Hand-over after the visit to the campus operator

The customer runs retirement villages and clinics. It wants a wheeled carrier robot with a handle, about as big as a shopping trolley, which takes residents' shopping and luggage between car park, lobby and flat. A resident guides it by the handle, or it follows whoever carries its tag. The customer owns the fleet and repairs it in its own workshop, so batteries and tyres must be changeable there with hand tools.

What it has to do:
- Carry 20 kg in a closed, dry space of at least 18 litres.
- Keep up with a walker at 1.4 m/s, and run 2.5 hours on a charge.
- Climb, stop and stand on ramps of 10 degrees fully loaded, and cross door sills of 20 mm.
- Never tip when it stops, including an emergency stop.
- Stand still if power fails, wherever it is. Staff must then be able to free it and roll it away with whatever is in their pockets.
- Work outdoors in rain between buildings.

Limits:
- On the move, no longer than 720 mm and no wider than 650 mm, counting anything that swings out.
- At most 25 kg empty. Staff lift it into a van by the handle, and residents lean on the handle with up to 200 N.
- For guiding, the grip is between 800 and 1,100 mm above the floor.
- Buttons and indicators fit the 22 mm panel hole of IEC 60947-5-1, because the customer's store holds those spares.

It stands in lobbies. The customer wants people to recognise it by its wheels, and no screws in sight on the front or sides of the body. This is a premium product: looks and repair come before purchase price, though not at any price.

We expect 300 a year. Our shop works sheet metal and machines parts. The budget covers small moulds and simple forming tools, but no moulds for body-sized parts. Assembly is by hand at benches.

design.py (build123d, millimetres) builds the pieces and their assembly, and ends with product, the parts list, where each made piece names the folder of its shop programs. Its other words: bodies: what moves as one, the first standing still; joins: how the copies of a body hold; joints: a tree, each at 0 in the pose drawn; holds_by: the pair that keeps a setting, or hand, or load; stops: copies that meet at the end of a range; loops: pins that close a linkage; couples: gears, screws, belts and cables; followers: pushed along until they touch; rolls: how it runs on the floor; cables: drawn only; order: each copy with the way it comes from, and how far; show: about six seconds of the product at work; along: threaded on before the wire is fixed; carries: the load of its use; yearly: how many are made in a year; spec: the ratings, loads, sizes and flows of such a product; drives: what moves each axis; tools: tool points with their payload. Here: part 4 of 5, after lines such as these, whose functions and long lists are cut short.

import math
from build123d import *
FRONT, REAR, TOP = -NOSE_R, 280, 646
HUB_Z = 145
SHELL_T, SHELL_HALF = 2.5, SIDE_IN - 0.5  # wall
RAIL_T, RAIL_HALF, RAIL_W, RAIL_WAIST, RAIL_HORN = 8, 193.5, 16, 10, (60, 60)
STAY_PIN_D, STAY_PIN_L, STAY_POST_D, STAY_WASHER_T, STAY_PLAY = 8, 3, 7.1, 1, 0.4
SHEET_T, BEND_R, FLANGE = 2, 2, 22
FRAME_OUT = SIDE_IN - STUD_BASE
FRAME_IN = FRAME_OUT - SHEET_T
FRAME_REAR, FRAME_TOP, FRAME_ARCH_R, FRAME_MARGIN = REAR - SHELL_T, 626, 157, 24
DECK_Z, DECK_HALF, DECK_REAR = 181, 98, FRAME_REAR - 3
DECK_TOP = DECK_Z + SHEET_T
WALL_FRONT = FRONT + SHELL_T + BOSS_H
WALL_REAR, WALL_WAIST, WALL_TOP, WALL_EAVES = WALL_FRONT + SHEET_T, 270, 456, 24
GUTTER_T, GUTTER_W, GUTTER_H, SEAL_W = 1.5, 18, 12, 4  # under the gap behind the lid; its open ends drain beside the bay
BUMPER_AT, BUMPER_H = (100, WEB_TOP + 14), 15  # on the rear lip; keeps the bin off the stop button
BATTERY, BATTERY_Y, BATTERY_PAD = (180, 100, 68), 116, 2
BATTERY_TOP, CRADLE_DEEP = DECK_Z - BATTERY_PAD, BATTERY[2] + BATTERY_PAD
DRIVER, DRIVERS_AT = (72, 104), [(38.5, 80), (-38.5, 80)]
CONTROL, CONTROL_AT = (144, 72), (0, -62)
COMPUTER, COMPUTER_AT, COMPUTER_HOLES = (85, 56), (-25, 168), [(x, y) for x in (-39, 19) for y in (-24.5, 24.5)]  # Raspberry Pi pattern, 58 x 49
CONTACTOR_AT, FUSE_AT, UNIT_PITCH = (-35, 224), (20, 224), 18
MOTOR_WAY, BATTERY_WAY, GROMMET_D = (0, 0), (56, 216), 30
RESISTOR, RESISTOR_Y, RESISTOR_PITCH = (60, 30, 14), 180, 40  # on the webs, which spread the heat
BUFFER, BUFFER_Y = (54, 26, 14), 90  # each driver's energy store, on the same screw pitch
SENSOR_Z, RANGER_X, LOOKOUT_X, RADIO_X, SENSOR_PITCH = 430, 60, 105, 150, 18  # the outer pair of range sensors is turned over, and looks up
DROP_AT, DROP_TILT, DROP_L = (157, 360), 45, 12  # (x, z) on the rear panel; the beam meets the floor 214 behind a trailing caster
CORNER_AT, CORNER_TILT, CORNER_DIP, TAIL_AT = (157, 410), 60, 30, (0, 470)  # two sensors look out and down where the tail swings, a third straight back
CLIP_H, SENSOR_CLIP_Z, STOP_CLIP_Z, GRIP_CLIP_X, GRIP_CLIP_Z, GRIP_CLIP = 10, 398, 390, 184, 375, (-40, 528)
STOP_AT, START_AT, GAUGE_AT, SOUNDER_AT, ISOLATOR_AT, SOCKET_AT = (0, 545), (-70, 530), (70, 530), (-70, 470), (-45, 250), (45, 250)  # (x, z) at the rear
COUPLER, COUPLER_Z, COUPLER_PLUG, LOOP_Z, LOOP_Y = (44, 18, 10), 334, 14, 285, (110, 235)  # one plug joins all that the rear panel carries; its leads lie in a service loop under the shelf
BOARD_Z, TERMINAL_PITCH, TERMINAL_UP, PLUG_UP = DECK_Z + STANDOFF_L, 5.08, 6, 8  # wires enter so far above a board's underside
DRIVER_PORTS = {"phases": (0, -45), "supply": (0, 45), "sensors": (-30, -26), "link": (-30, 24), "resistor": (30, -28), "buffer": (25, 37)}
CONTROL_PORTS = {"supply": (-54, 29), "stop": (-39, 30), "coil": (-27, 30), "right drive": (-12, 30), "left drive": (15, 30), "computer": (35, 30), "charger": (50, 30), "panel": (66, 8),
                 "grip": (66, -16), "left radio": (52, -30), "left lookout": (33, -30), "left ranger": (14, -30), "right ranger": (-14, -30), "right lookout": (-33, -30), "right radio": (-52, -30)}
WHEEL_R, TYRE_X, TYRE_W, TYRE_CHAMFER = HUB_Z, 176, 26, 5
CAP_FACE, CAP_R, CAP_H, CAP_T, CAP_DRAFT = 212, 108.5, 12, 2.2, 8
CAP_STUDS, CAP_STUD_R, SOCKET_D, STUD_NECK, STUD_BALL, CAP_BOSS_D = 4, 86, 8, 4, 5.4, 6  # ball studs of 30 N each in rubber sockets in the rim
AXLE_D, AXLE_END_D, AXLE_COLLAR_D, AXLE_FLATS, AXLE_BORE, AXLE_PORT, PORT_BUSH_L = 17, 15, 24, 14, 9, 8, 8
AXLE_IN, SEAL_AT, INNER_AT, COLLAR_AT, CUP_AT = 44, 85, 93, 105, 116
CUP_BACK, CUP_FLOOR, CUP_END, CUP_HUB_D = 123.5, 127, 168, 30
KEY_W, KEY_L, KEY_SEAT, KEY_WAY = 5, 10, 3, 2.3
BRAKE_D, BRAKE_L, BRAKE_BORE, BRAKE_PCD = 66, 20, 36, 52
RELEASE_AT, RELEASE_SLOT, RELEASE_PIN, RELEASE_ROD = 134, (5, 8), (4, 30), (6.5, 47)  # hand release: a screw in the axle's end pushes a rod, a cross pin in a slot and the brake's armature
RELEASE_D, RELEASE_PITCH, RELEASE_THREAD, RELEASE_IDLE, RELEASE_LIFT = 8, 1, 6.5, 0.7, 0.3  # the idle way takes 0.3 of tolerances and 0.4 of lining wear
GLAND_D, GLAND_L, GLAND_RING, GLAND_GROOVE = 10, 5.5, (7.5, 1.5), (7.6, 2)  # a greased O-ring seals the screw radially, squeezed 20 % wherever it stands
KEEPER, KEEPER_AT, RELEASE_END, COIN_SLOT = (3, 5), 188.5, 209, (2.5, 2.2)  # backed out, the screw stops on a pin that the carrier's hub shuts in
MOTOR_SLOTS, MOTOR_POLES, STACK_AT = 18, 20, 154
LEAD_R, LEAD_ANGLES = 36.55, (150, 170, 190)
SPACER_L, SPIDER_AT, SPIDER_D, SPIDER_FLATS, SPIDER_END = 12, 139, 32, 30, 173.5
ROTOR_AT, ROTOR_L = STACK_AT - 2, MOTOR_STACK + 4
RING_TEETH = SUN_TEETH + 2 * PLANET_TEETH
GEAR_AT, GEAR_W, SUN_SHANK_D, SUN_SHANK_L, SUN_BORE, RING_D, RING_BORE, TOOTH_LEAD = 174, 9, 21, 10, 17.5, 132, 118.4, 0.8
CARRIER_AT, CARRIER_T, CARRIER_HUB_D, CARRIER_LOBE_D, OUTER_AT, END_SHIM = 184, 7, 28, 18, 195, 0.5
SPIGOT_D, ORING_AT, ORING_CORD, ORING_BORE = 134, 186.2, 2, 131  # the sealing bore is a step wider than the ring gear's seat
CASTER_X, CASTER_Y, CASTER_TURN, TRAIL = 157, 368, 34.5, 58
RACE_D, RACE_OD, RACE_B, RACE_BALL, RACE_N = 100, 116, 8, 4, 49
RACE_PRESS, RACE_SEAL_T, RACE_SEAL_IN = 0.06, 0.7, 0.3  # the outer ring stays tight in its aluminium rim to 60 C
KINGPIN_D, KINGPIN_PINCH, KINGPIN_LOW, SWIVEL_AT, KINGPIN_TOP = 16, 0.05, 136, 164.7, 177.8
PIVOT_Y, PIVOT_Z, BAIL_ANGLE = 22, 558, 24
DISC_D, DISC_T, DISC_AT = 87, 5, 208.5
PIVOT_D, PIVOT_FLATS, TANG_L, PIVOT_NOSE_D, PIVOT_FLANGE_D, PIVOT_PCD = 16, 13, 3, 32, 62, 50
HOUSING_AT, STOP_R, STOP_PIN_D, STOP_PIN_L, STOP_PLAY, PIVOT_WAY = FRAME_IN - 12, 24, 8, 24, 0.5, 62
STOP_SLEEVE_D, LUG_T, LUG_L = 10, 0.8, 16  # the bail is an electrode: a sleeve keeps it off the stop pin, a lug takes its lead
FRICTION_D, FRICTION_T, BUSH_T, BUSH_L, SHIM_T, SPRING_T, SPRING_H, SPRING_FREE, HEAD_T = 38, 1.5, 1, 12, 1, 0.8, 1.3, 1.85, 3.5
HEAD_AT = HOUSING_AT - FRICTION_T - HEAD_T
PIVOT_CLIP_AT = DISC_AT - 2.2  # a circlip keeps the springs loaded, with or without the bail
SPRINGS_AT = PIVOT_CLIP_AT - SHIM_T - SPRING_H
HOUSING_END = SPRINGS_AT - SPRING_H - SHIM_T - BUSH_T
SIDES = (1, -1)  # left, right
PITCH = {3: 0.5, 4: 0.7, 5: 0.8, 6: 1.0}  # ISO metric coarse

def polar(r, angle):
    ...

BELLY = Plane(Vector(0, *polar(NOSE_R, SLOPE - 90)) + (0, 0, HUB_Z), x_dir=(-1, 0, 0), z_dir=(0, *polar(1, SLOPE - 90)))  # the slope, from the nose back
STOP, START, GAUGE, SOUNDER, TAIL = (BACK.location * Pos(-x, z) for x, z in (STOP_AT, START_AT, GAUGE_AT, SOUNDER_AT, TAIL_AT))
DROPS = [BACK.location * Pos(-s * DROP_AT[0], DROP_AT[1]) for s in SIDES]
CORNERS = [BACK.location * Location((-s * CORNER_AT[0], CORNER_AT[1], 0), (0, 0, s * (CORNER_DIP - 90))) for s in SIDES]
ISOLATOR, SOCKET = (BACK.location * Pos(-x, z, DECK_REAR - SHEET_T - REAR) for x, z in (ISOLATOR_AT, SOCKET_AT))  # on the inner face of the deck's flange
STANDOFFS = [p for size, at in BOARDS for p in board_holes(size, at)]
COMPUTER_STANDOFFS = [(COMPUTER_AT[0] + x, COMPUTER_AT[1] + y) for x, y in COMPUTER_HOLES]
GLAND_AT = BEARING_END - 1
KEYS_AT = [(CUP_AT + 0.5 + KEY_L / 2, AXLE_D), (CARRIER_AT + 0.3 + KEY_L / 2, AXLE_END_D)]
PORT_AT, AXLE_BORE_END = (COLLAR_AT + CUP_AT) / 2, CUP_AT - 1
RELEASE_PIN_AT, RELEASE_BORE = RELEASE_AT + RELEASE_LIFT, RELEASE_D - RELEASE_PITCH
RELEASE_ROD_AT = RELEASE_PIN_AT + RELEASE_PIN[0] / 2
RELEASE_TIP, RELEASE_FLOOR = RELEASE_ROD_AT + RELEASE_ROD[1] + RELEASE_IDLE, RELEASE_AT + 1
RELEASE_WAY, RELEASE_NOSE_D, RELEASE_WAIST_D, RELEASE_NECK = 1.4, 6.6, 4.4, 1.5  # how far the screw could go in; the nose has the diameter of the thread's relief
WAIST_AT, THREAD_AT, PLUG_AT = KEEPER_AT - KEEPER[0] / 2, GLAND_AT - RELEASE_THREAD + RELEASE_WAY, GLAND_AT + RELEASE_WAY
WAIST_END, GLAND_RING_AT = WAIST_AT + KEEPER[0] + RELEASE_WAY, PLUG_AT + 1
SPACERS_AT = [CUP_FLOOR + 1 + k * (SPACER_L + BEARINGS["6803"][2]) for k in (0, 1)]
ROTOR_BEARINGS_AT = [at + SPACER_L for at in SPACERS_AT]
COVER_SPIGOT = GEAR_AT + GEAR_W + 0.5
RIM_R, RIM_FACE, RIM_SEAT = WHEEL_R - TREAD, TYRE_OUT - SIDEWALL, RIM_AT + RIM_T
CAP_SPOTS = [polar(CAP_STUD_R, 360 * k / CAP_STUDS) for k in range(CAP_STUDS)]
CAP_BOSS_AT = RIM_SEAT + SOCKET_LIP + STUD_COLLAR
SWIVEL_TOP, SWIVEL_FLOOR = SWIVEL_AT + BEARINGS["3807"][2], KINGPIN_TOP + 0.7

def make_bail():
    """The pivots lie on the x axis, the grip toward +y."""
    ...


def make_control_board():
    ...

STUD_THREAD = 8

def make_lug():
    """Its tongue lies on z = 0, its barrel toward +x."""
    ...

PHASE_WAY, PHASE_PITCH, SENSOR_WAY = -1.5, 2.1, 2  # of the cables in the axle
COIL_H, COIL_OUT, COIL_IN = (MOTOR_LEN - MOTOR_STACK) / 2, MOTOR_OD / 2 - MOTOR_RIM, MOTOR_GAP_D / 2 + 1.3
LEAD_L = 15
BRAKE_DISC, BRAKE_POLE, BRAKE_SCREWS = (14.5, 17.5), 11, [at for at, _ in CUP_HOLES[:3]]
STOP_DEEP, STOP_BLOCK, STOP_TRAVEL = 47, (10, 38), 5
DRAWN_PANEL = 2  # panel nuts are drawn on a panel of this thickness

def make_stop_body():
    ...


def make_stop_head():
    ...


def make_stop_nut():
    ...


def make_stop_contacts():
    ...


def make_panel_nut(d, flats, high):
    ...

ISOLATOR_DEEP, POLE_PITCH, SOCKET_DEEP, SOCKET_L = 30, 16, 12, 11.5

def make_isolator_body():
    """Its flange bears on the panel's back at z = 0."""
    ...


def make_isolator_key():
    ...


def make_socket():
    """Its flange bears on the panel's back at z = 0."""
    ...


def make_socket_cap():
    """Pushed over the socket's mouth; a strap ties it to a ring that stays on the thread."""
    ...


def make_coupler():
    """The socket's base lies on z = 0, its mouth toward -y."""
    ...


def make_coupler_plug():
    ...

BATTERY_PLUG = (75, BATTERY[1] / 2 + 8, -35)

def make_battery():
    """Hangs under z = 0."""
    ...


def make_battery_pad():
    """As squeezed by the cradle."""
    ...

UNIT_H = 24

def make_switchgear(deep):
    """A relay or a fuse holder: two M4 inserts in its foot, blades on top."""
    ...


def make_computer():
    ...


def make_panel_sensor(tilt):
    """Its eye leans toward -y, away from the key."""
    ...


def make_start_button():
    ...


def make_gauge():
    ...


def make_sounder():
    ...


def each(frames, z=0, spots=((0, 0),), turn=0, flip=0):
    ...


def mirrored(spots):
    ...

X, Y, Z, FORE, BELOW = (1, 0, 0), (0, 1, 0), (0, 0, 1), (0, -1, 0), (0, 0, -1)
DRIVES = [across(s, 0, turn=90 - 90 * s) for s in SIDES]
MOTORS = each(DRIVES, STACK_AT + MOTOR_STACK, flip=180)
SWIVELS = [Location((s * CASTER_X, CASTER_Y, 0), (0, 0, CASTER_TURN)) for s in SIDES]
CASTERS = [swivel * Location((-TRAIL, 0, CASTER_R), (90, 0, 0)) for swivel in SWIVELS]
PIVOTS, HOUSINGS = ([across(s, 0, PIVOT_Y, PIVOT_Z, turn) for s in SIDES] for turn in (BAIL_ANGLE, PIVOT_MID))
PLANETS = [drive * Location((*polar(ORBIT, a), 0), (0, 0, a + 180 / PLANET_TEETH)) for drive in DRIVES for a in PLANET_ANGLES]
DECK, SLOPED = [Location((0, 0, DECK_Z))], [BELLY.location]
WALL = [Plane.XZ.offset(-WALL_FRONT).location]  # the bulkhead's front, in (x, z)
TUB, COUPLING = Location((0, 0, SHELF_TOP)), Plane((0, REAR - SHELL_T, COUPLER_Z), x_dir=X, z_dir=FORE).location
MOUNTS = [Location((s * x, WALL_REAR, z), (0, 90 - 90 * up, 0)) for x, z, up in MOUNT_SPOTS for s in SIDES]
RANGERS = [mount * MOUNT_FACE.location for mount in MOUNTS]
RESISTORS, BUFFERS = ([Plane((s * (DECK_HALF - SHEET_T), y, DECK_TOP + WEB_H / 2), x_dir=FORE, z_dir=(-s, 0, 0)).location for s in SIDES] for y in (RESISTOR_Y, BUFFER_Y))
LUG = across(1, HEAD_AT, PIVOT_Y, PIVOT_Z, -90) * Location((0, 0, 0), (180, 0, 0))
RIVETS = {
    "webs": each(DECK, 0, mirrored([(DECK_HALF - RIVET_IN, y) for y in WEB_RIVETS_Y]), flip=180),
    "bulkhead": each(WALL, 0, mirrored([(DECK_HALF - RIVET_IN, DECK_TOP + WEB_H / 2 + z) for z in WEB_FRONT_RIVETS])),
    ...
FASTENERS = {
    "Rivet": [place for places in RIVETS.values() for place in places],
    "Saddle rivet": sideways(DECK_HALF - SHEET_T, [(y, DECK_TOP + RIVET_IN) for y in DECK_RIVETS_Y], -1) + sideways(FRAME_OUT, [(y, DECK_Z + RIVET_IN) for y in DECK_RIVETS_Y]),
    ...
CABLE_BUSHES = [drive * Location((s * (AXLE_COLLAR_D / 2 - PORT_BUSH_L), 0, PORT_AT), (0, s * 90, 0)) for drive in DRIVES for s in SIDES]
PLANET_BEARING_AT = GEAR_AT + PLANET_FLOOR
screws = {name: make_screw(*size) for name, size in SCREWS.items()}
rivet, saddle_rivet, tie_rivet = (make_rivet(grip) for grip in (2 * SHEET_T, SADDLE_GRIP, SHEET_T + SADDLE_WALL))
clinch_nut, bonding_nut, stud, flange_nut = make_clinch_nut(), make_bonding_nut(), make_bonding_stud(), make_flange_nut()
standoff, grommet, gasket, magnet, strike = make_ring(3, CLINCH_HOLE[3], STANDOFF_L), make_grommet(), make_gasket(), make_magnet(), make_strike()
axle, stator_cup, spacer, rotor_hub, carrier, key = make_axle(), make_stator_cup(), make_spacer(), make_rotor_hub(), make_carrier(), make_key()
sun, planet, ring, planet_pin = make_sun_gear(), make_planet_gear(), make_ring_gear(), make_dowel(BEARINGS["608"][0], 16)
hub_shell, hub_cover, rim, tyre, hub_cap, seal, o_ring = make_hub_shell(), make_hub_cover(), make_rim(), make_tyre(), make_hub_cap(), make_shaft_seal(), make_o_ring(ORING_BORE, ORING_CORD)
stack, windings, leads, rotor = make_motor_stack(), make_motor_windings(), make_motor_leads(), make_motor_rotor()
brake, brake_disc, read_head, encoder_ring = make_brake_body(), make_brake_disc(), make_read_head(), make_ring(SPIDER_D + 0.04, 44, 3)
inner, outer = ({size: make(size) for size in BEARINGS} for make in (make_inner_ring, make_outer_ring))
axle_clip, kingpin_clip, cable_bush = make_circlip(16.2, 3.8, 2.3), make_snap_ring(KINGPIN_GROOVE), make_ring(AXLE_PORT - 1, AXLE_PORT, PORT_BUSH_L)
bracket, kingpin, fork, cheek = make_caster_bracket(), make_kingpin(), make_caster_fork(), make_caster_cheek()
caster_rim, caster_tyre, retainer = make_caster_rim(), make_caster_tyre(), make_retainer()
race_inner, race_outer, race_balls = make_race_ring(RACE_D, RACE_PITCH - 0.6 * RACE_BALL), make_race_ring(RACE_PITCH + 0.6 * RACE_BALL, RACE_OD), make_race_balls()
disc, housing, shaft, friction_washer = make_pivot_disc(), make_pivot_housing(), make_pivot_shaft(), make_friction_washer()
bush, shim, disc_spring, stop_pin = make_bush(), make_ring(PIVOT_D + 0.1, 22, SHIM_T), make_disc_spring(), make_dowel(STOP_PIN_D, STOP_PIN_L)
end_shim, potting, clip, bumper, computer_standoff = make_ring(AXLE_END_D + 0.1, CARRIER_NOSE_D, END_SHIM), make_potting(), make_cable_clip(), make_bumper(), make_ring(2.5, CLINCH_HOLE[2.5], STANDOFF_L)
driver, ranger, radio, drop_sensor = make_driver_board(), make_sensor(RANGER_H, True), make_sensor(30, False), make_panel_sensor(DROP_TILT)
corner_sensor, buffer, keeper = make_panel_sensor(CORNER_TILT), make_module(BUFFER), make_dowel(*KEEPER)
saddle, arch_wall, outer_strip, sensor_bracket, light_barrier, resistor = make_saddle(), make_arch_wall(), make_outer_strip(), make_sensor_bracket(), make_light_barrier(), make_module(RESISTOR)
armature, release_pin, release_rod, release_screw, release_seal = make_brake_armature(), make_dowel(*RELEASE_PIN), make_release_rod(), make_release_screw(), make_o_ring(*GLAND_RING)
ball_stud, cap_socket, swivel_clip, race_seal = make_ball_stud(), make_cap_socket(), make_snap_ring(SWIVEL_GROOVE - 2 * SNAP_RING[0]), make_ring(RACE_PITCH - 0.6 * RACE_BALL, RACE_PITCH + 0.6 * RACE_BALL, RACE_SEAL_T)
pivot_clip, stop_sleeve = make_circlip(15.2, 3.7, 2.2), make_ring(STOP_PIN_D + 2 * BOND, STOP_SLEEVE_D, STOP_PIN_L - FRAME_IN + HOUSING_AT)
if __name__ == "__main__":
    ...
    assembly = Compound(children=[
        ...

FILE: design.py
        *[place * axle for place in each(DRIVES, AXLE_IN)],  # Axle
        *[drive * Location((0, d / 2 - KEY_SEAT, at)) * key for drive in DRIVES for at, d in KEYS_AT],  # Key
        *[place * cable_bush for place in CABLE_BUSHES],  # Cable bush
        *[place * potting for place in each(DRIVES, AXLE_IN + 1)],  # Potting
        *[place * stator_cup for place in each(DRIVES, CUP_AT)],  # Stator cup
        *[place * axle_clip for place in each(DRIVES, CUP_FLOOR)],  # Axle circlip
        *[place * stack for place in MOTORS],  # Motor stator
        *[place * windings for place in MOTORS],  # Motor windings
        *[place * leads for place in MOTORS],  # Motor leads
        *[place * rotor for place in MOTORS],  # Motor rotor
        *[place * brake for place in each(DRIVES, CUP_FLOOR)],  # Brake
        *[place * brake_disc for place in each(DRIVES, CUP_FLOOR)],  # Brake disc
        *[place * armature for place in each(DRIVES, CUP_FLOOR)],  # Brake armature
        *[drive * Location((-RELEASE_PIN[1] / 2, 0, RELEASE_PIN_AT), (0, 90, 0)) * release_pin for drive in DRIVES],  # Release pin
        *[place * release_rod for place in each(DRIVES, RELEASE_ROD_AT)],  # Release rod
        *[place * release_screw for place in each(DRIVES, RELEASE_TIP)],  # Release screw
        *[place * release_seal for place in each(DRIVES, GLAND_RING_AT + GLAND_GROOVE[1] / 2)],  # Release seal
        *[drive * Location((0, 0.1 - AXLE_END_D / 2, KEEPER_AT), (-90, 0, 0)) * keeper for drive in DRIVES],  # Keeper pin
        *[place * read_head for place in each(DRIVES, CUP_FLOOR + BRAKE_L)],  # Encoder head
        *[place * encoder_ring for place in each(DRIVES, ROTOR_AT, flip=180)],  # Encoder ring
        *[place * rotor_hub for place in each(DRIVES, SPIDER_AT)],  # Rotor hub
        *[drive * Location((0, 0, at)) * spacer for drive in DRIVES for at in SPACERS_AT],  # Spacer
        *[drive * Location((0, 0, at)) * inner["6803"] for drive in DRIVES for at in ROTOR_BEARINGS_AT],  # Rotor bearing inner
        *[drive * Location((0, 0, at)) * outer["6803"] for drive in DRIVES for at in ROTOR_BEARINGS_AT],  # Rotor bearing outer
        *[place * sun for place in each(DRIVES, GEAR_AT)],  # Sun gear
        *[place * planet for place in each(PLANETS, GEAR_AT)],  # Planet gear
        *[place * inner["608"] for place in each(PLANETS, PLANET_BEARING_AT)],  # Planet bearing inner
        *[place * outer["608"] for place in each(PLANETS, PLANET_BEARING_AT)],  # Planet bearing outer
        *[place * planet_pin for place in each(PLANETS, CARRIER_AT + CARRIER_T, flip=180)],  # Planet pin
        *[place * carrier for place in each(DRIVES, CARRIER_AT)],  # Carrier
        *[place * end_shim for place in each(DRIVES, OUTER_AT - END_SHIM)],  # End shim
        *[place * ring for place in each(DRIVES, GEAR_AT, turn=180 / RING_TEETH)],  # Ring gear
        *[place * hub_shell for place in each(DRIVES, SEAL_AT)],  # Hub shell
        *[place * seal for place in each(DRIVES, SEAL_AT)],  # Shaft seal
        *[place * inner["6203"] for place in each(DRIVES, INNER_AT)],  # Shell bearing inner
        *[place * outer["6203"] for place in each(DRIVES, INNER_AT)],  # Shell bearing outer
        *[place * hub_cover for place in each(DRIVES, COVER_SPIGOT)],  # Hub cover
        *[place * o_ring for place in each(DRIVES, ORING_AT)],  # O-ring
        *[place * inner["6902"] for place in each(DRIVES, OUTER_AT)],  # Cover bearing inner
        *[place * outer["6902"] for place in each(DRIVES, OUTER_AT)],  # Cover bearing outer
        *[place * rim for place in each(DRIVES, TYRE_X)],  # Rim
        *[place * tyre for place in each(DRIVES, TYRE_X)],  # Tyre
        *[drive * Location((0, 0, CAP_FACE), (0, 0, 90 + 90 * s)) * hub_cap for drive, s in zip(DRIVES, SIDES)],  # Hub cap
        *[place * ball_stud for place in each(DRIVES, CAP_BOSS_AT, CAP_SPOTS)],  # Ball stud
        *[place * cap_socket for place in each(DRIVES, RIM_SEAT, CAP_SPOTS)],  # Cap socket
        *[Location((s * CASTER_X, CASTER_Y, DECK_Z)) * bracket for s in SIDES],  # Caster bracket
        *[place * kingpin for place in each(SWIVELS, KINGPIN_LOW)],  # Kingpin
        *[place * inner["3807"] for place in each(SWIVELS, SWIVEL_AT)],  # Swivel bearing inner
        *[place * outer["3807"] for place in each(SWIVELS, SWIVEL_AT)],  # Swivel bearing outer
        *[place * swivel_clip for place in each(SWIVELS, SWIVEL_AT, flip=180)],  # Swivel circlip
        *[place * kingpin_clip for place in each(SWIVELS, SWIVEL_TOP)],  # Kingpin circlip
        *[place * fork for place in CASTERS],  # Caster fork
        *[place * cheek for place in CASTERS],  # Caster cheek
        *[place * race_inner for place in each(CASTERS, -RACE_B / 2)],  # Caster bearing inner
        *[place * race_balls for place in each(CASTERS, -RACE_B / 2)],  # Caster bearing balls
        *[place * race_outer for place in each(CASTERS, -RACE_B / 2)],  # Caster bearing outer
        *[caster * Location((0, 0, s * (RACE_B / 2 - RACE_SEAL_IN)), (90 + 90 * s, 0, 0)) * race_seal for caster in CASTERS for s in SIDES],  # Caster bearing seal
        *[place * caster_rim for place in CASTERS],  # Caster rim
        *[place * caster_tyre for place in CASTERS],  # Caster tyre
        *[place * retainer for place in CASTERS],  # Retainer
        Location((0, PIVOT_Y, PIVOT_Z), (BAIL_ANGLE, 0, 0)) * make_bail(),  # Bail-1
        *[place * disc for place in each(PIVOTS, DISC_AT)],  # Pivot disc
        *[place * shaft for place in each(PIVOTS, HEAD_AT)],  # Pivot shaft
        *[place * friction_washer for place in each(PIVOTS, HEAD_AT + HEAD_T)],  # Friction washer
        *[pivot * Location((0, 0, at)) * shim for pivot in PIVOTS for at in (HOUSING_END + BUSH_T, SPRINGS_AT + SPRING_H)],  # Shim
        *[pivot * Location((0, 0, SPRINGS_AT), (flip, 0, 0)) * disc_spring for pivot in PIVOTS for flip in (180, 0)],  # Disc spring
        *[place * pivot_clip for place in each(PIVOTS, PIVOT_CLIP_AT)],  # Pivot circlip
        LUG * make_lug(),  # Grip lug-1
        *[place * housing for place in each(HOUSINGS, HOUSING_AT)],  # Pivot housing
        *[place * bush for place in each(HOUSINGS, HOUSING_END)],  # Pivot bush
        *[place * stop_pin for place in each(HOUSINGS, DISC_AT + TANG_L, [(STOP_R, 0)], flip=180)],  # Stop pin
        *[place * stop_sleeve for place in each(HOUSINGS, FRAME_IN, [(STOP_R, 0)])],  # Stop sleeve
        Location((0, BATTERY_Y, BATTERY_TOP)) * make_battery(),  # Battery-1
        Location((0, BATTERY_Y, BATTERY_TOP)) * make_battery_pad(),  # Battery pad-1
        *[Location((*at, BOARD_Z)) * driver for at in DRIVERS_AT],  # Driver board
        Location((*CONTROL_AT, BOARD_Z)) * make_control_board(),  # Control board-1
        Location((*COMPUTER_AT, BOARD_Z)) * make_computer(),  # Computer-1
        Location((*CONTACTOR_AT, DECK_TOP)) * make_switchgear(28),  # Contactor-1
        Location((*FUSE_AT, DECK_TOP)) * make_switchgear(14),  # Fuse holder-1
        *[place * grommet for place in each(DECK, SHEET_T, [MOTOR_WAY, BATTERY_WAY])],  # Grommet
        *[place * resistor for place in RESISTORS],  # Braking resistor
        *[place * buffer for place in BUFFERS],  # Buffer
        *[place * ranger for place in RANGERS],  # Range sensor
        *[place * light_barrier for place in MOUNTS],  # Light barrier
        *[place * radio for place in each(WALL, 0, mirrored([(RADIO_X, SENSOR_Z)]))],  # Radio
        *[place * drop_sensor for place in DROPS],  # Drop sensor
        *[place * corner_sensor for place in CORNERS],  # Corner sensor
        TAIL * make_panel_sensor(0),  # Tail sensor-1
        START * make_start_button(),  # Start button-1
        GAUGE * make_gauge(),  # Charge gauge-1
        SOUNDER * make_sounder(),  # Sounder-1
        COUPLING * make_coupler(),  # Panel socket-1
        COUPLING * make_coupler_plug(),  # Panel plug-1
        STOP * make_stop_body(),  # Stop button body-1
        STOP * make_stop_head(),  # Stop button head-1
        STOP * make_stop_contacts(),  # Stop button contacts-1
        STOP * Location((0, 0, DRAWN_PANEL - SHELL_T)) * make_stop_nut(),  # Stop button nut-1
        ISOLATOR * make_isolator_body(),  # Isolator-1
        ISOLATOR * make_isolator_key(),  # Isolator key-1
        ISOLATOR * make_panel_nut(22, 27, 4),  # Isolator nut-1
        SOCKET * make_socket(),  # Charging socket-1
        SOCKET * make_panel_nut(16, 18, 2),  # Socket nut-1
        SOCKET * make_socket_cap(),  # Socket cap-1
        *[place * standoff for place in each(DECK, 0, STANDOFFS)],  # Standoff
        *[place * computer_standoff for place in each(DECK, 0, COMPUTER_STANDOFFS)],  # Computer standoff
        *[place * clip for place in FASTENERS["Cable clip"]],  # Cable clip
        *[place * rivet for place in FASTENERS["Rivet"]],  # Rivet
        *[place * saddle_rivet for place in FASTENERS["Saddle rivet"]],  # Saddle rivet
        *[place * tie_rivet for place in FASTENERS["Tie rivet"]],  # Tie rivet
        *[place * clinch_nut for place in FASTENERS["Cradle nut"]],  # Cradle nut
        *[place * clinch_nut for place in FASTENERS["Panel nut"]],  # Panel nut
        *[place * clinch_nut for place in FASTENERS["Foot nut"]],  # Foot nut
        *[place * clinch_nut for place in FASTENERS["Housing nut"]],  # Housing nut
        *[place * clinch_nut for place in FASTENERS["Shelf nut"]],  # Shelf nut
        *[place * bonding_nut for place in FASTENERS["Shell nut"]],  # Shell nut
        *[place * bonding_nut for place in FASTENERS["Hatch nut"]],  # Hatch nut
        *[place * stud for place in FASTENERS["Side stud"]],  # Side stud
        *[place * flange_nut for place in FASTENERS["Side nut"]],  # Side nut
        *[place * screws["Beam screw"] for place in FASTENERS["Beam screw"]],  # Beam screw
        *[place * screws["Clamp screw"] for place in FASTENERS["Clamp screw"]],  # Clamp screw
        *[place * screws["Bracket screw"] for place in FASTENERS["Bracket screw"]],  # Bracket screw
        *[place * screws["Board screw"] for place in FASTENERS["Board screw"]],  # Board screw
        *[place * screws["Switchgear screw"] for place in FASTENERS["Switchgear screw"]],  # Switchgear screw
        *[place * screws["Cradle screw"] for place in FASTENERS["Cradle screw"]],  # Cradle screw
        *[place * screws["Sensor screw"] for place in FASTENERS["Sensor screw"]],  # Sensor screw
        *[place * screws["Magnet screw"] for place in FASTENERS["Magnet screw"]],  # Magnet screw
        *[place * screws["Shell screw"] for place in FASTENERS["Shell screw"]],  # Shell screw
        *[place * screws["Foot screw"] for place in FASTENERS["Foot screw"]],  # Foot screw
        *[place * screws["Hatch screw"] for place in FASTENERS["Hatch screw"]],  # Hatch screw
        *[place * screws["Panel screw"] for place in FASTENERS["Panel screw"]],  # Panel screw
        *[place * screws["Hinge beam screw"] for place in FASTENERS["Hinge beam screw"]],  # Hinge beam screw
        *[place * screws["Lid screw"] for place in FASTENERS["Lid screw"]],  # Lid screw
        *[place * screws["Hinge screw"] for place in FASTENERS["Hinge screw"]],  # Hinge screw
        *[place * screws["Brake screw"] for place in FASTENERS["Brake screw"]],  # Brake screw
        *[place * screws["Cover screw"] for place in FASTENERS["Cover screw"]],  # Cover screw
        *[place * screws["Liner screw"] for place in FASTENERS["Liner screw"]],  # Liner screw
        *[place * screws["Post screw"] for place in FASTENERS["Post screw"]],  # Post screw
        *[place * screws["Band screw"] for place in FASTENERS["Band screw"]],  # Band screw
        *[place * screws["Housing screw"] for place in FASTENERS["Housing screw"]],  # Housing screw
        *[place * screws["Pivot screw"] for place in FASTENERS["Pivot screw"]],  # Pivot screw
        *[place * screws["Computer screw"] for place in FASTENERS["Computer screw"]],  # Computer screw
        *[place * screws["Stay screw"] for place in FASTENERS["Stay screw"]],  # Stay screw
        *[place * screws["Stay post screw"] for place in FASTENERS["Stay post screw"]],  # Stay post screw
        *[place * screws["Closing screw"] for place in FASTENERS["Closing screw"]],  # Closing screw
        *[place * screws["Shelf screw"] for place in FASTENERS["Shelf screw"]],  # Shelf screw
        *[place * screws["Resistor screw"] for place in FASTENERS["Resistor screw"]],  # Resistor screw
        *[place * screws["Buffer screw"] for place in FASTENERS["Buffer screw"]],  # Buffer screw
    ])


# ---- Product
def made(material, finish, **more):
    return {"material": material, "finish": finish, **more}


def bought(name, material, finish, grams, **more):
    return {"bought": name, "material": material, "finish": finish, "grams": grams, **more}


def threads(d, low, high, spots=((0, 0),), male=False, pitch=None):
    return [{"male": male, "d": d, "pitch": pitch or PITCH[d], "from": [*spot, low], "to": [*spot, high]} for spot in spots]


def copies(name, count, first=1):
    return [f"{name}-{n}" for n in range(first, first + count)]


def of(k, *names):
    """The copies on side k; a pair gives a name and how many each side has."""
    return [copy for name, n in (entry if isinstance(entry, tuple) else (entry, 1) for entry in names) for copy in copies(name, n, k * n + 1)]


def way(place, sign=1):
    return [round(sign * v, 5) + 0 for v in Plane(place).z_dir]


def point(place, *local):
    return [round(v, 3) + 0 for v in (place * Location(local or (0, 0, 0))).position]


def put(names, direction, travel):
    return {"put": [names] if isinstance(names, str) else names, "from": list(direction), "travel": travel}


def fasten(name, numbers=None, travel=30):
    """Fasteners go in along their own axes, those of one direction in one step."""
    steps = {}
    for n in numbers or range(1, len(FASTENERS[name]) + 1):
        steps.setdefault(tuple(way(FASTENERS[name][n - 1])), []).append(f"{name}-{n}")
    return [put(names, direction, travel) for direction, names in steps.items()]


def half(name, k):
    n = len(FASTENERS[name]) // 2
    return range(k * n + 1, k * n + n + 1)


def riveting(where):
    return fasten("Rivet", [FASTENERS["Rivet"].index(place) + 1 for place in RIVETS[where]])


def group(name, first, *steps):
    return {"group": name, "steps": [{"put": [first] if isinstance(first, str) else first}, *steps]}


def bearing(name, k, n=1, which=0):
    return [f"{name} bearing {ring}-{k * n + which + 1}" for ring in ("inner", "outer")]


HAND = ("left", "right")
UNDER = way(BELLY.location)


def drive_steps(k):
    hand, n, out, inward = HAND[k], k + 1, way(DRIVES[k]), way(DRIVES[k], -1)
    planets = [step for j in range(3) for step in (
        group(f"{hand} planet {j + 1}", f"Planet gear-{3 * k + j + 1}", put(bearing("Planet", k, 3, j), out, 15)),)]
    return [
        group(f"{hand} rotor", f"Rotor hub-{n}", put(f"Motor rotor-{n}", inward, 40), put(f"Encoder ring-{n}", inward, 20), put(f"Sun gear-{n}", out, 15),
              put(bearing("Rotor", k, 2, 1), inward, 30), put(f"Spacer-{2 * n}", inward, 30), put(bearing("Rotor", k, 2), inward, 15)),
        *planets,
        group(f"{hand} carrier", f"Carrier-{n}", put(of(k, ("Planet pin", 3)), out, 25), *[put(f"@{hand} planet {j + 1}", inward, 20) for j in range(3)]),
        group(f"{hand} shell", f"Hub shell-{n}", put(bearing("Shell", k), out, 110), put(f"Shaft seal-{n}", inward, 15), put(f"Ring gear-{n}", out, 25)),
        group(f"{hand} cover", f"Hub cover-{n}", put(bearing("Cover", k), inward, 30), put(f"O-ring-{n}", inward, 10)),
        group(f"{hand} wheel", f"Rim-{n}", put(f"Tyre-{n}", out, 40), put(of(k, ("Cap socket", CAP_STUDS)), out, 15)),
        group(f"{hand} gland", f"Release screw-{n}", put(f"Release seal-{n}", out, 10)),
        group(f"{hand} drive", f"Axle-{n}", *[put(f"Cable bush-{j + 1}", way(CABLE_BUSHES[j]), 15) for j in (2 * k, 2 * k + 1)],
              put(f"Key-{2 * n - 1}", Z, 15), put(f"Stator cup-{n}", out, 100), put(f"Axle circlip-{n}", out, 90), put(f"Spacer-{2 * n - 1}", out, 90),
              {"put": [f"Release pin-{n}"], "path": [[0, RELEASE_PIN[1] / 2 + 10.5, 0], [90 * v for v in out]]},
              {**put(of(k, "Brake", "Brake disc", "Brake armature"), out, 90), "turn": {"at": point(DRIVES[k]), "axis": out, "angle": 90}},
              *fasten("Brake screw", half("Brake screw", k)), put(f"Encoder head-{n}", out, 70), put(of(k, "Motor stator", "Motor windings", "Motor leads"), out, 80),
              put(f"Release rod-{n}", out, 75), put(f"@{hand} gland", out, 30), put(f"Keeper pin-{n}", BELOW, 15),
              # the brake's coil is fed from the bench while the rotor goes in, so that the disc turns into line with the flats
              put(f"@{hand} rotor", out, 80), put(f"Key-{2 * n}", Z, 50), put(f"@{hand} shell", inward, 160), put(f"@{hand} carrier", out, 40),
              put(f"End shim-{n}", out, 20), put(f"@{hand} cover", out, 30), *fasten("Closing screw", half("Closing screw", k)),
              put(f"@{hand} wheel", out, 60), *fasten("Cover screw", half("Cover screw", k)), {"put": [f"Potting-{n}"], "in_place": "poured"}),
        put(f"@{hand} drive", out, 180),
        put(f"Clamp plate-{n}", BELOW, 150),
    ]


def caster_steps(k):
    hand, n, back = HAND[k], k + 1, way(CASTERS[k], -1)
    return [
        group(f"{hand} caster wheel", f"Caster rim-{n}", put(f"Caster tyre-{n}", way(CASTERS[k]), 25), put(bearing("Caster", k) + of(k, "Caster bearing balls", ("Caster bearing seal", 2)), back, 20), put(f"Retainer-{n}", back, 15)),
        group(f"{hand} kingpin", f"Kingpin-{n}", put(bearing("Swivel", k), Z, 25), put(f"Kingpin circlip-{n}", Z, 10)),
        group(f"{hand} swivel", f"Caster bracket-{n}", put(f"@{hand} kingpin", BELOW, 25), put(f"Swivel circlip-{n}", BELOW, 35)),  # a sleeve over the kingpin presses on the outer ring
        group(f"{hand} caster", f"Caster fork-{n}", put(f"@{hand} caster wheel", back, 30), put(f"@{hand} swivel", back, 40), put(f"Caster cheek-{n}", back, 40),
              *fasten("Liner screw", half("Liner screw", k)), *fasten("Post screw", half("Post screw", k), 40)),
        put(f"@{hand} caster", Y, 140),
    ]


def side_steps(k):
    hand, n, out, inward = HAND[k], k + 1, way(DRIVES[k]), way(DRIVES[k], -1)
    return [
        group(f"{hand} side", f"{hand.title()} side panel-1", *fasten("Side stud", half("Side stud", k)), put(of(k, "Mudguard", "Outer strip"), inward, 20), put(f"{hand.title()} tab-1", FORE, 20)),
        put(f"@{hand} side", out, 70), *fasten("Side nut", half("Side nut", k)),
        group(f"{hand} cap", f"Hub cap-{n}", put(of(k, ("Ball stud", CAP_STUDS)), inward, 15)), put(f"@{hand} cap", out, 30),
    ]


def pivot_steps(k):
    """A pivot is built and loaded on the bench, and goes in whole."""
    hand, n, out, inward = HAND[k], k + 1, way(DRIVES[k]), way(DRIVES[k], -1)
    stack = (f"Shim-{2 * n - 1}", *of(k, ("Disc spring", 2)), f"Shim-{2 * n}", f"Pivot circlip-{n}")
    return [
        group(f"{hand} shaft", f"Pivot shaft-{n}", put(f"Friction washer-{n}", out, 35)),
        group(f"{hand} pivot", f"Pivot housing-{n}", put(f"Pivot bush-{n}", out, 25), put(f"Stop pin-{n}", inward, 30), put(f"Stop sleeve-{n}", out, 20),
              put(f"@{hand} shaft", inward, 35), *[put(name, out, 20) for name in stack]),
        put(f"@{hand} pivot", inward, 40), *fasten("Housing screw", half("Housing screw", k)),
    ]


def stay_steps(k):
    off, down, away = [-SIDES[k] * 13, 0, 0], [0, 0, -110], [[-SIDES[k] * 20, 0, 0], [0, 60, 0]]
    return [{"put": [f"Stay washer-{k + 3}"], "path": [[0, 30, 0], off, down, [0, 132, 0], *away]},
            *[{"put": [name], "path": [off, down, [0, 162, 0], *away]} for name in (f"Stay spacer-{k + 3}", f"Stay washer-{k + 7}", f"Stay post screw-{k + 1}")]]

def wire(d, colour, *corners, last="frame"):
    """A cable through its corners, each rounded to a little over three diameters."""
    points, through = [Vector(*c) for c in corners], []
    ways = [(b - a).normalized() for a, b in zip(points, points[1:])]
    for p, a, b in zip(points, ways[:1] + ways, ways + ways[-1:]):
        cut = 3.1 * d * math.tan(math.acos(min(1, a.dot(b))) / 2)
        through += [(p - a * cut, a), (p + b * cut, b)] if cut > 0.01 else [(p, a)]
    bodies = ["frame"] * (len(through) - 1) + [last]
    return {"d": d, "finish": f"{colour} rubber", "through": [[body, [round(v, 2) for v in p], [round(v, 3) for v in a]] for body, (p, a) in zip(bodies, through)]}


def port(at, spot, up=PLUG_UP, shift=0):
    return at[0] + spot[0] + shift, at[1] + spot[1], BOARD_Z + up


def plugged(name, z, shift=0):
    """Out of that plug of the control board, up to a height."""
    p = port(CONTROL_AT, CONTROL_PORTS[name], shift=shift)
    return p, (*p[:2], z)


def motor_cables(k):
    """Three phases, and one cable for Hall sensors, encoder and brake: cup, port, hollow axle, grommet, driver."""
    drive, at, cables = DRIVES[k], DRIVERS_AT[k], []
    for j, (angle, colour) in enumerate(zip(LEAD_ANGLES, ("yellow", "green", "blue"))):
        lead, y, rise = polar(LEAD_R, angle), PHASE_PITCH * (1 - j), 9 - PHASE_PITCH * j
        end = port(at, DRIVER_PORTS["phases"], TERMINAL_UP, SIDES[k] * (1 - j) * TERMINAL_PITCH)
        inside = [(*lead, STACK_AT - COIL_H - LEAD_L), (*lead, PORT_AT + 1), (-16, y, PORT_AT + 1), (PHASE_WAY, y, PORT_AT + 1), (PHASE_WAY, y, rise), (PHASE_WAY, end[2] - HUB_Z, rise)]
        cables.append(wire(2, colour, *[point(drive, *p) for p in inside], (end[0], 14 + 3 * j, end[2]), end))
    end = port(at, DRIVER_PORTS["sensors"])
    inside = [(LEAD_R, 0, STACK_AT - COIL_H - 2.5), (LEAD_R, 0, PORT_AT + 1.8), (SENSOR_WAY, 0, PORT_AT + 1.8), (SENSOR_WAY, 0, 7), (SENSOR_WAY, 75, 7)]
    return cables + [wire(3, "black", *[point(drive, *p) for p in inside], (*end[:2], HUB_Z + 75), end)]


def pole(at, side):
    return at[0] + side * POLE_PITCH / 2, at[1], DECK_TOP + UNIT_H + 8


def isolator_pole(side):
    return ISOLATOR_AT[0] + side * POLE_PITCH / 2, DECK_REAR - SHEET_T - ISOLATOR_DEEP, ISOLATOR_AT[1]


def from_battery(dx, dz, gx, gy, z):
    """Out of the battery's plug and up through the rear grommet."""
    start = (BATTERY_PLUG[0] + dx, BATTERY_Y + BATTERY_PLUG[1], BATTERY_TOP + BATTERY_PLUG[2] + dz)
    x, y = BATTERY_WAY[0] + gx, BATTERY_WAY[1] + gy
    return start, (start[0], start[1] + 10, start[2]), (x, y, start[2]), (x, y, z)


def supply_cables():
    fuse_in, fuse_out, relay_in, relay_out = pole(FUSE_AT, 1), pole(FUSE_AT, -1), pole(CONTACTOR_AT, -1), pole(CONTACTOR_AT, 1)
    switch_in, switch_out, high = isolator_pole(1), isolator_pole(-1), ISOLATOR_AT[1]
    cables = [
        wire(4, "red", *from_battery(-6, -4, -3, 5, 238), (*fuse_in[:2], 238), fuse_in),
        wire(4, "red", fuse_out, (*fuse_out[:2], high), (switch_in[0], fuse_out[1], high), switch_in),
        wire(4, "red", switch_out, (switch_out[0], 228, high), (*relay_in[:2], 228), relay_in),
        wire(4, "black", *from_battery(6, 4, 5, 5, high), (SOCKET_AT[0], 245, high - 2.7), point(SOCKET, 0, -2.7, -SOCKET_DEEP)),  # charging pair
    ]
    for k, at in enumerate(DRIVERS_AT):
        plus, minus = (port(at, DRIVER_PORTS["supply"], TERMINAL_UP, s * TERMINAL_PITCH / 2) for s in (1, -1))
        lead, dump = point(RESISTORS[k], RESISTOR[0] / 2, 0, RESISTOR[2] / 2), port(at, DRIVER_PORTS["resistor"])
        store, keep, aside = point(BUFFERS[k], 0, 0, BUFFER[2]), port(at, DRIVER_PORTS["buffer"]), SIDES[k] * 72
        cables += [wire(4, "white", lead, (lead[0], lead[1] - 10, lead[2]), (aside, 125, lead[2] + 12), (aside, 90, lead[2] + 12), (*dump[:2], lead[2] + 12), dump),
                   wire(3, "orange", store, point(BUFFERS[k], 0, 0, BUFFER[2] + 14), (*keep[:2], store[2] - 12), keep),
                   wire(3, "red", relay_out, (*relay_out[:2], 230 + 4 * k), (plus[0], 165, 230 + 4 * k), (plus[0], 135, plus[2] + 8), plus),
                   wire(3, "black", *from_battery(6 * k - 6, 4, 4 * k - 4, -6, 222 + 4 * k), (minus[0], 160, 222 + 4 * k), (minus[0], 135, minus[2] + 8), minus)]
    plus, minus = (port(CONTROL_AT, CONTROL_PORTS["supply"], TERMINAL_UP, s * TERMINAL_PITCH / 2) for s in (1, -1))
    return cables + [wire(3, "red", relay_in, (*relay_in[:2], 240), (plus[0], 20, 240), (plus[0], -15, plus[2]), plus),
                     wire(3, "black", *from_battery(6, -4, 5, -5, 244), (minus[0], 20, 244), (minus[0], -15, minus[2]), minus)]


def coupled(x, rise):
    """Out of the back of the rear panel's socket, and up so far."""
    return [point(COUPLING, x, COUPLER[1] / 2 + up, COUPLER[2] / 2) for up in (0, rise)]


def service_loop(name, side):
    """From that plug of the control board to the rear panel's, folded back once under the shelf: 250 of slack."""
    end, (fold, turn) = point(COUPLING, 8 * side, -COUPLER[1] / 2 - COUPLER_PLUG, COUPLER[2] / 2), LOOP_Y
    bends = [(side * x, y, LOOP_Z) for x, y in ((64, 60), (64, turn), (36, turn), (36, fold), (8, fold))]
    return *plugged(name, LOOP_Z), *bends, (*end[:2], LOOP_Z), end


def signal_cables():
    low, high = ([(s * STOP_BLOCK[0] / 2, REAR - STOP_DEEP + 8, STOP_AT[1] + up * (STOP_BLOCK[1] / 2 - 4)) for s in SIDES] for up in (-1, 1))
    coil, computer = (CONTACTOR_AT[0], CONTACTOR_AT[1] - 9, DECK_TOP + UNIT_H), (COMPUTER_AT[0] - 20, COMPUTER_AT[1] - 24.5, BOARD_Z + 10)
    rear, front = FRAME_REAR - CLIP_H, WALL_REAR + CLIP_H
    cables = []
    for s, under, over in zip(SIDES, low, high):  # each contact has a loop of its own
        run = lambda shift, y: (*coupled(shift * s, 12), (0.8 * s, y, STOP_CLIP_Z - 12), (0.8 * s, y, STOP_CLIP_Z + 12), (shift * s, under[1], 440))
        cables += [wire(1.5, "yellow", *run(0.8, rear + 0.8), (*under[:2], 505), under),
                   wire(1.5, "yellow", *run(2.4, rear - 0.8), (18 * s, over[1], 505), (18 * s, over[1], over[2] + 15), (*over[:2], over[2] + 15), over)]
    for place, x, rise in ((TAIL, 6, 70), *[(place, s * x, rise) for places, x, rise in ((CORNERS, 15, 40), (DROPS, 19, 14)) for place, s in zip(places, SIDES)]):
        cables.append(wire(3, "grey", *coupled(x, rise), *[point(place, 0, 0, -DROP_L - back) for back in (14, 0)]))
    for place, x, rise, colours in ((START, -6, 110, ("green", "white")), (GAUGE, 10, 90, ("red", "black")), (SOUNDER, -10.5, 70, ("red", "black"))):  # the button has a pair for its contact and one for its light
        for s, colour in zip(SIDES, colours):
            cables.append(wire(2, colour, *coupled(x + s, rise), *[point(place, -4 * s, 0, -DROP_L - back) for back in (14, 0)]))
    cables += [wire(4, "yellow", *service_loop("stop", -1)), wire(4, "grey", *service_loop("panel", 1)),
               wire(3, "grey", *plugged("coil", 260), (*coil[:2], 260), coil),
               wire(3, "grey", *plugged("computer", 254), (*computer[:2], 254), computer),
               wire(2, "blue", *plugged("charger", 266), (SOCKET_AT[0], 225, 266), *[point(SOCKET, 0, 2.7, -SOCKET_DEEP - back) for back in (12, 0)])]
    for k, (hand, s) in enumerate(zip(HAND, SIDES)):
        link = port(DRIVERS_AT[k], DRIVER_PORTS["link"])
        cables.append(wire(3, "grey", *plugged(f"{hand} drive", 228), (*link[:2], 228), link))
        ranger, lookout = ([point(RANGERS[k + j], 0, 0, -back) for back in (15, 0)] for j in (0, 2))
        for name, x, ends in (("ranger", RANGER_X, ranger), ("lookout", LOOKOUT_X, lookout), ("radio", RADIO_X, [(s * RADIO_X, y, SENSOR_Z) for y in (front, WALL_FRONT)])):
            cables.append(wire(3, "grey", *plugged(f"{hand} {name}", 315), (s * x, front, SENSOR_CLIP_Z - 12), *ends))
    start, top = plugged("grip", 270)
    grip, (y, z) = point(LUG, LUG_L, 0, 1.7), GRIP_CLIP
    clipped = [(top[0], front, 290), (top[0], front, 310), (GRIP_CLIP_X, front, 310), (GRIP_CLIP_X, front, 400), (GRIP_CLIP_X, -70, 440), (FRAME_IN - CLIP_H, y - 18, z), (FRAME_IN - CLIP_H, y + 12, z)]
    return cables + [wire(1.5, "white", start, top, *clipped, (grip[0], -12, 490), (grip[0], PIVOT_Y + 10, 490), (grip[0], PIVOT_Y, 520), grip, last="bail")]


MOTOR = "frameless torque motor 85 x 13, bore 51, 1.4 N m, Hall sensors"
BRAKE = "slim spring-applied brake 1.6 N m slipping, 2 N m at rest, 24 V 12 W to open, held at 8 V, 66 x 20, with release sleeve"
ENCODER = "magnetic encoder ring and read head 44, bore 32, 5 V, 16384 steps"
RACE = "sealed thin section bearing 100 x 116 x 8, four-point, two nbr lip seals, greased, 9.4 kN"
SWIVEL = "sealed double-row angular contact bearing 3807-2RS, 35 x 47 x 10, static 7.7 kN"
HINGE = "torque hinge 50 x 50, left, 1.5 N m, for M5"
BUTTON = "emergency stop button 22 mm, 40 mm head, twist release, 2 NC"
SWITCH = "battery isolator key switch 22 mm, 48 V 50 A"
CHARGER = "GX aviation connector, 16 mm panel socket, 4 pins, 125 V, 7 A"
LOOM = "keyed latching wire-to-wire connector, 24 ways, 3 mm pitch, 5 A, socket on a self-adhesive base"
SHEET, BAR, WHITE, SATIN, CHAMPAGNE, ORANGE = "aluminium 5052-H32", "aluminium 6061-T6", "#f2f2f2 plastic", "#aaa49c anodised aluminium", "#b3a592 anodised aluminium", "#d9500f plastic"
UNIT_THREADS, SENSOR_THREADS = threads(4, 0, 8, mirrored([(UNIT_PITCH / 2, 0)])), threads(3, 0, 6, mirrored([(SENSOR_PITCH / 2, 0)]))

MADE = {
    "Deck": made(SHEET, "aluminium"), "Web": made(SHEET, "aluminium"), "Bulkhead": made(SHEET, "aluminium"),
    "Left side frame": made(SHEET, "aluminium"), "Right side frame": made(SHEET, "aluminium"), "Hinge beam": made(SHEET, "aluminium"),
    "Belly bracket": made(SHEET, "aluminium"), "Cradle": made(SHEET, "aluminium"), "Axle beam": made(BAR, "aluminium"), "Clamp plate": made("structural steel S355", "zinc steel"),
    "Left side panel": made("ABS", WHITE), "Right side panel": made("ABS", WHITE), "Left tab": made("ABS", WHITE), "Right tab": made("ABS", WHITE),
    "Mudguard": made("ABS", "black plastic"), "Front shell": made("ABS", WHITE), "Bulge": made("ABS", WHITE), "Hatch": made("ABS", WHITE), "Rear panel": made("ABS", WHITE),
    "Bin": made("HDPE", "grey plastic"), "Lid": made("PC", "#161616 infrared-transmitting plastic"), "Lid rib": made("PC", "#161616 plastic"), "Lid rail": made(SHEET, "aluminium"),
    "Axle": made("alloy steel 42CrMo4", "zinc steel", threads=threads(RELEASE_D, GLAND_AT - AXLE_IN - RELEASE_THREAD, GLAND_AT - AXLE_IN, pitch=RELEASE_PITCH)),
    "Stator cup": made(BAR, "aluminium"), "Spacer": made(BAR, "aluminium"), "Rotor hub": made(BAR, "aluminium"),
    "Sun gear": made("steel C45", "steel"), "Planet gear": made("acetal (POM)", "white plastic"), "Ring gear": made("steel C45", "steel"), "Carrier": made("aluminium 7075-T6", "aluminium"),
    "Hub shell": made("aluminium A356", "aluminium"), "Hub cover": made(BAR, "aluminium"), "Rim": made(SHEET, "black anodised aluminium"), "Tyre": made("TPU", ORANGE), "Hub cap": made("ABS", WHITE),
    "Caster bracket": made(BAR, SATIN), "Kingpin": made("alloy steel 42CrMo4", "zinc steel"), "Caster fork": made(BAR, SATIN), "Caster cheek": made(BAR, SATIN),
    "Caster rim": made(BAR, "aluminium"), "Caster tyre": made("TPU", ORANGE), "Retainer": made(BAR, "#d9500f anodised aluminium"),
    "Bail": made("aluminium 6063-T6", CHAMPAGNE), "Pivot disc": made(BAR, CHAMPAGNE), "Pivot shaft": made("stainless steel 303", "stainless steel"), "Pivot housing": made(BAR, "aluminium"),
    "Friction washer": made("phenolic laminate", "brown plastic"), "Driver board": made("FR4", "green"), "Control board": made("FR4", "green"),
    "Stay": made(SHEET, "aluminium"), "Cradle hook": made(SHEET, "aluminium"), "Saddle": made(BAR, "aluminium"), "Shelf": made(SHEET, "aluminium"), "Sensor bracket": made(SHEET, "aluminium"),
    "Gutter": made("ABS", "black plastic"), "Arch wall": made("ABS", "black plastic"), "Outer strip": made("ABS", WHITE),
    "Release screw": made("stainless steel 303", "stainless steel", threads=threads(RELEASE_D, THREAD_AT - RELEASE_TIP, PLUG_AT - RELEASE_NECK - RELEASE_TIP, male=True, pitch=RELEASE_PITCH)),
    "Release rod": made("stainless steel 303", "stainless steel"), "Apron": made("ABS", "grey plastic"), "Lid brace": made("PC", "#161616 plastic"),
}
BOUGHT = {
    "Motor stator": bought(MOTOR, "laminated silicon steel", "steel", 164.2), "Motor windings": bought(MOTOR, "copper, potted", "copper", 168),
    "Motor rotor": bought(MOTOR, "steel ring with neodymium magnets", "nickel", 120.4), "Motor leads": bought(MOTOR, "copper wire in ptfe, glass-epoxy board", "green", 3.5),
    "Brake": bought(BRAKE, "steel, copper coil", "zinc steel", 215, threads=threads(3, 0, 8, BRAKE_SCREWS)), "Brake disc": bought(BRAKE, "friction lining on steel", "dark grey", 21),
    "Brake armature": bought(BRAKE, "steel", "zinc steel", 46), "Release seal": {"bought": "ORING {}x{}".format(*GLAND_RING)},
    **{name: bought("hardened dowel pin {} m6 x {}, steel, ISO 8734".format(*size), "hardened steel, 60 HRC", "ground steel", grams)
       for name, size, grams in (("Release pin", RELEASE_PIN, 2.96), ("Keeper pin", KEEPER, 0.27))},
    "Encoder ring": bought(ENCODER, "bonded ferrite on steel", "black plastic", 11), "Encoder head": bought(ENCODER, "glass-epoxy board", "green", 0.4),
    **{f"{name} bearing {ring}": {"bought": f"BEARING {size}"} for name, size in (("Shell", 6203), ("Cover", 6902), ("Rotor", 6803), ("Planet", 608)) for ring in ("inner", "outer")},  # all 2RS
    "Swivel bearing inner": bought(SWIVEL, "bearing steel", "ground steel", 15), "Swivel bearing outer": bought(SWIVEL, "bearing steel", "ground steel", 25),
    "Swivel circlip": bought("bore snap ring SB 47, groove 48.2 x 1.6", "spring steel", "blackened spring steel", 3.7, flexible=True),
    "Caster bearing inner": bought(RACE, "bearing steel", "ground steel", 48.9), "Caster bearing outer": bought(RACE, "bearing steel", "ground steel", 52.7),
    "Caster bearing balls": bought(RACE, "steel balls in a brass cage", "brass", 14.7), "Caster bearing seal": bought(RACE, "rubber NBR", "black rubber", 0.8),
    "Shaft seal": bought("rotary shaft seal 17 x 30 x 7, type A, nbr", "rubber", "black rubber", 7.4), "O-ring": {"bought": f"ORING {ORING_BORE}x{ORING_CORD}"},
    "Key": bought("parallel key DIN6885 A 5 x 5 x 10, steel C45", "steel C45", "steel", 1.75), "Planet pin": {"bought": "ISO2338 8x16"},
    "Stop pin": bought(f"hardened dowel pin {STOP_PIN_D} m6 x {STOP_PIN_L}, steel, ISO 8734", "hardened steel, 60 HRC", "ground steel", 9.47),
    "Axle circlip": bought("shaft circlip DIN 471 17 x 1, groove 16.2 x 1.1", "spring steel", "blackened spring steel", 0.83, flexible=True),
    "Kingpin circlip": bought("shaft snap ring SW 35, groove 33.9 x 1.6", "spring steel", "blackened spring steel", 2.9, flexible=True),
    "Pivot circlip": bought("shaft circlip DIN 471 16 x 1, groove 15.2 x 1.1", "spring steel", "blackened spring steel", 0.7, flexible=True),
    "Pivot bush": bought(f"flanged plain bush 16 x 18 x {BUSH_L}, flange 24, plastic", "filled pa6 with solid lubricant", "dark grey plastic", 1.2),
    "Stop sleeve": bought(f"glass-epoxy insulating sleeve {STOP_PIN_D} x {STOP_SLEEVE_D} x 12", "glass-epoxy laminate", "green", 0.6),
    "Grip lug": bought("crimp ring terminal M4", "tinned copper", "tin", 0.6),
    "Ball stud": bought(f"ball stud {STUD_BALL} with a 3 x {STUD_THREAD} thread for plastics", "steel", "zinc steel", 2.2, threads=threads(3, 0, STUD_THREAD, male=True, pitch=-1.3)),
    "Cap socket": bought(f"rubber socket grommet for a ball stud {STUD_BALL}, {SOCKET_D} mm hole, 2 mm panel, 30 N", "rubber EPDM", "black rubber", 0.4, flexible=True),
    "Shim": bought("shim ring 16 x 22 x 1, steel, DIN 988", "steel", "steel", 1.4),
    "End shim": bought("shim ring 15 x 19 x 0.5, steel", "steel", "steel", 0.42),  # chosen to leave the wheel 0.1 to 0.2 of end float; drawn without it
    "Disc spring": bought(f"disc spring DIN 2093 C, 31.5 x 16.3 x {SPRING_T}, free height {SPRING_FREE}, 687 N", "spring steel 51CrV4", "phosphated, dark grey", 3.6),  # two in series, 610 N as fitted
    "Hinge fixed leaf": bought(HINGE, "zinc die-cast", "black powder coated", 60.1), "Hinge moving leaf": bought(HINGE, "zinc die-cast", "black powder coated", 49.2),
    "Hinge pin": bought(HINGE, "stainless steel 303", "stainless steel", 10.9),
    "Stay post": {"bought": f"STANDOFF M4x{FRAME_OUT - RAIL_HALF:g}"}, "Stay nut": {"bought": "ISO10511 M4"},
    "Stay spacer": bought(f"aluminium round spacer M4 x {STAY_PIN_L}, plain, outside {STAY_PIN_D}", BAR, "aluminium", 0.29),
    "Stay washer": bought("large or penny washer ISO7093 M4, 12 x 1, zinc steel", "steel", "zinc steel", 0.77),
    "Bumper": bought(f"self-adhesive rubber bumper 20 x {BUMPER_H}", "rubber", "black rubber", 4.3),
    "Gasket": bought("self-adhesive soft polyurethane foam strip 10 x 22", "foam", "black foam", 3),  # squeezed to 15
    "Ledge seal": bought(f"self-adhesive EPDM foam strip {SEAL_W} x 12", "foam", "black foam", 2.5),  # squeezed to 8
    "Light barrier": bought("self-adhesive die-cut black foam wedge, 4 thick", "foam", "black foam", 0.1),
    "Catch magnet": bought("pot magnet 25 with M4 socket, 40 N", "ferrite in a steel pot", "zinc steel", 20, threads=threads(4, 0, 8)),
    "Strike plate": bought("self-adhesive strike disc 27 x 1.5", "steel", "zinc steel", 6.7),
    "Battery": bought("lithium-ion battery pack 24 V 15 Ah 30 A with protection board on both ports, fused charge port with blocking diode, and thermistor", "ABS case, 18650 cells", "blue plastic", 2300),
    "Battery pad": bought("self-adhesive EPDM foam pad 170 x 90 x 3", "foam", "black foam", 5),  # squeezed to 2
    "Cable bush": bought("nylon cable bush 7 x 8 x 8", "pa6", "white plastic", 0.1),
    "Potting": bought("neutral-cure silicone potting, 0.5 ml", "silicone", "black rubber", 0.5),
    "Cable clip": bought(f"self-adhesive stand-off cable clip 4.8, {CLIP_H} high", "pa6", "white plastic", 0.5),
    "Computer": bought("single-board computer 85 x 56, 5 V 5 W", "glass-epoxy board", "green", 55),
    "Contactor": bought("sealed DC contactor relay 50 A, coil 24 V 1.2 W", "pa6", "black plastic", 42, threads=UNIT_THREADS),
    "Fuse holder": bought("blade fuse holder with fuse 25 A 32 V", "pa6", "black plastic", 16, threads=UNIT_THREADS),
    "Braking resistor": bought("aluminium-clad braking resistor 15 ohm 50 W, 60 x 30 x 14, with lead", "aluminium, wirewound", "aluminium", 45, threads=threads(4, 0, 8, mirrored([(RESISTOR_PITCH / 2, 0)]))),
    "Buffer": bought("supercapacitor buffer module 24 V (32 V at most), 15 J, with charging limiter and balancing, 54 x 26 x 14, with lead", "ABS, potted", "black plastic", 26,
                     threads=threads(4, 0, 8, mirrored([(RESISTOR_PITCH / 2, 0)]))),
    "Range sensor": bought("multi-zone time-of-flight sensor module, infrared, 60 degree field, 5 V 0.3 W", "ABS", "black plastic", 5, threads=SENSOR_THREADS),
    "Radio": bought("ultra-wideband ranging radio module, 5 V 0.6 W", "ABS", "black plastic", 9, threads=SENSOR_THREADS),
    "Drop sensor": bought(f"sealed keyed snap-in time-of-flight switch 22 mm, {DROP_TILT} degree bezel, 1 m, 5 V 0.2 W", "pa6", "black plastic", 7),
    **{name: bought(f"sealed keyed snap-in multi-zone time-of-flight sensor 22 mm, {bezel} bezel, 60 degree field, serial cascade, 5 V 0.3 W", "pa6", "black plastic", 7)
       for name, bezel in (("Corner sensor", f"{CORNER_TILT} degree"), ("Tail sensor", "straight"))},
    "Start button": bought("sealed keyed snap-in piezo push button 22 mm, 1 NO, with ring light 5 V 0.1 W", "pa6", "green plastic", 8),
    "Charge gauge": bought("sealed keyed snap-in battery gauge 22 mm, five bars, for 7 lithium cells, 24 V 0.2 W", "pa6", "black plastic", 7),
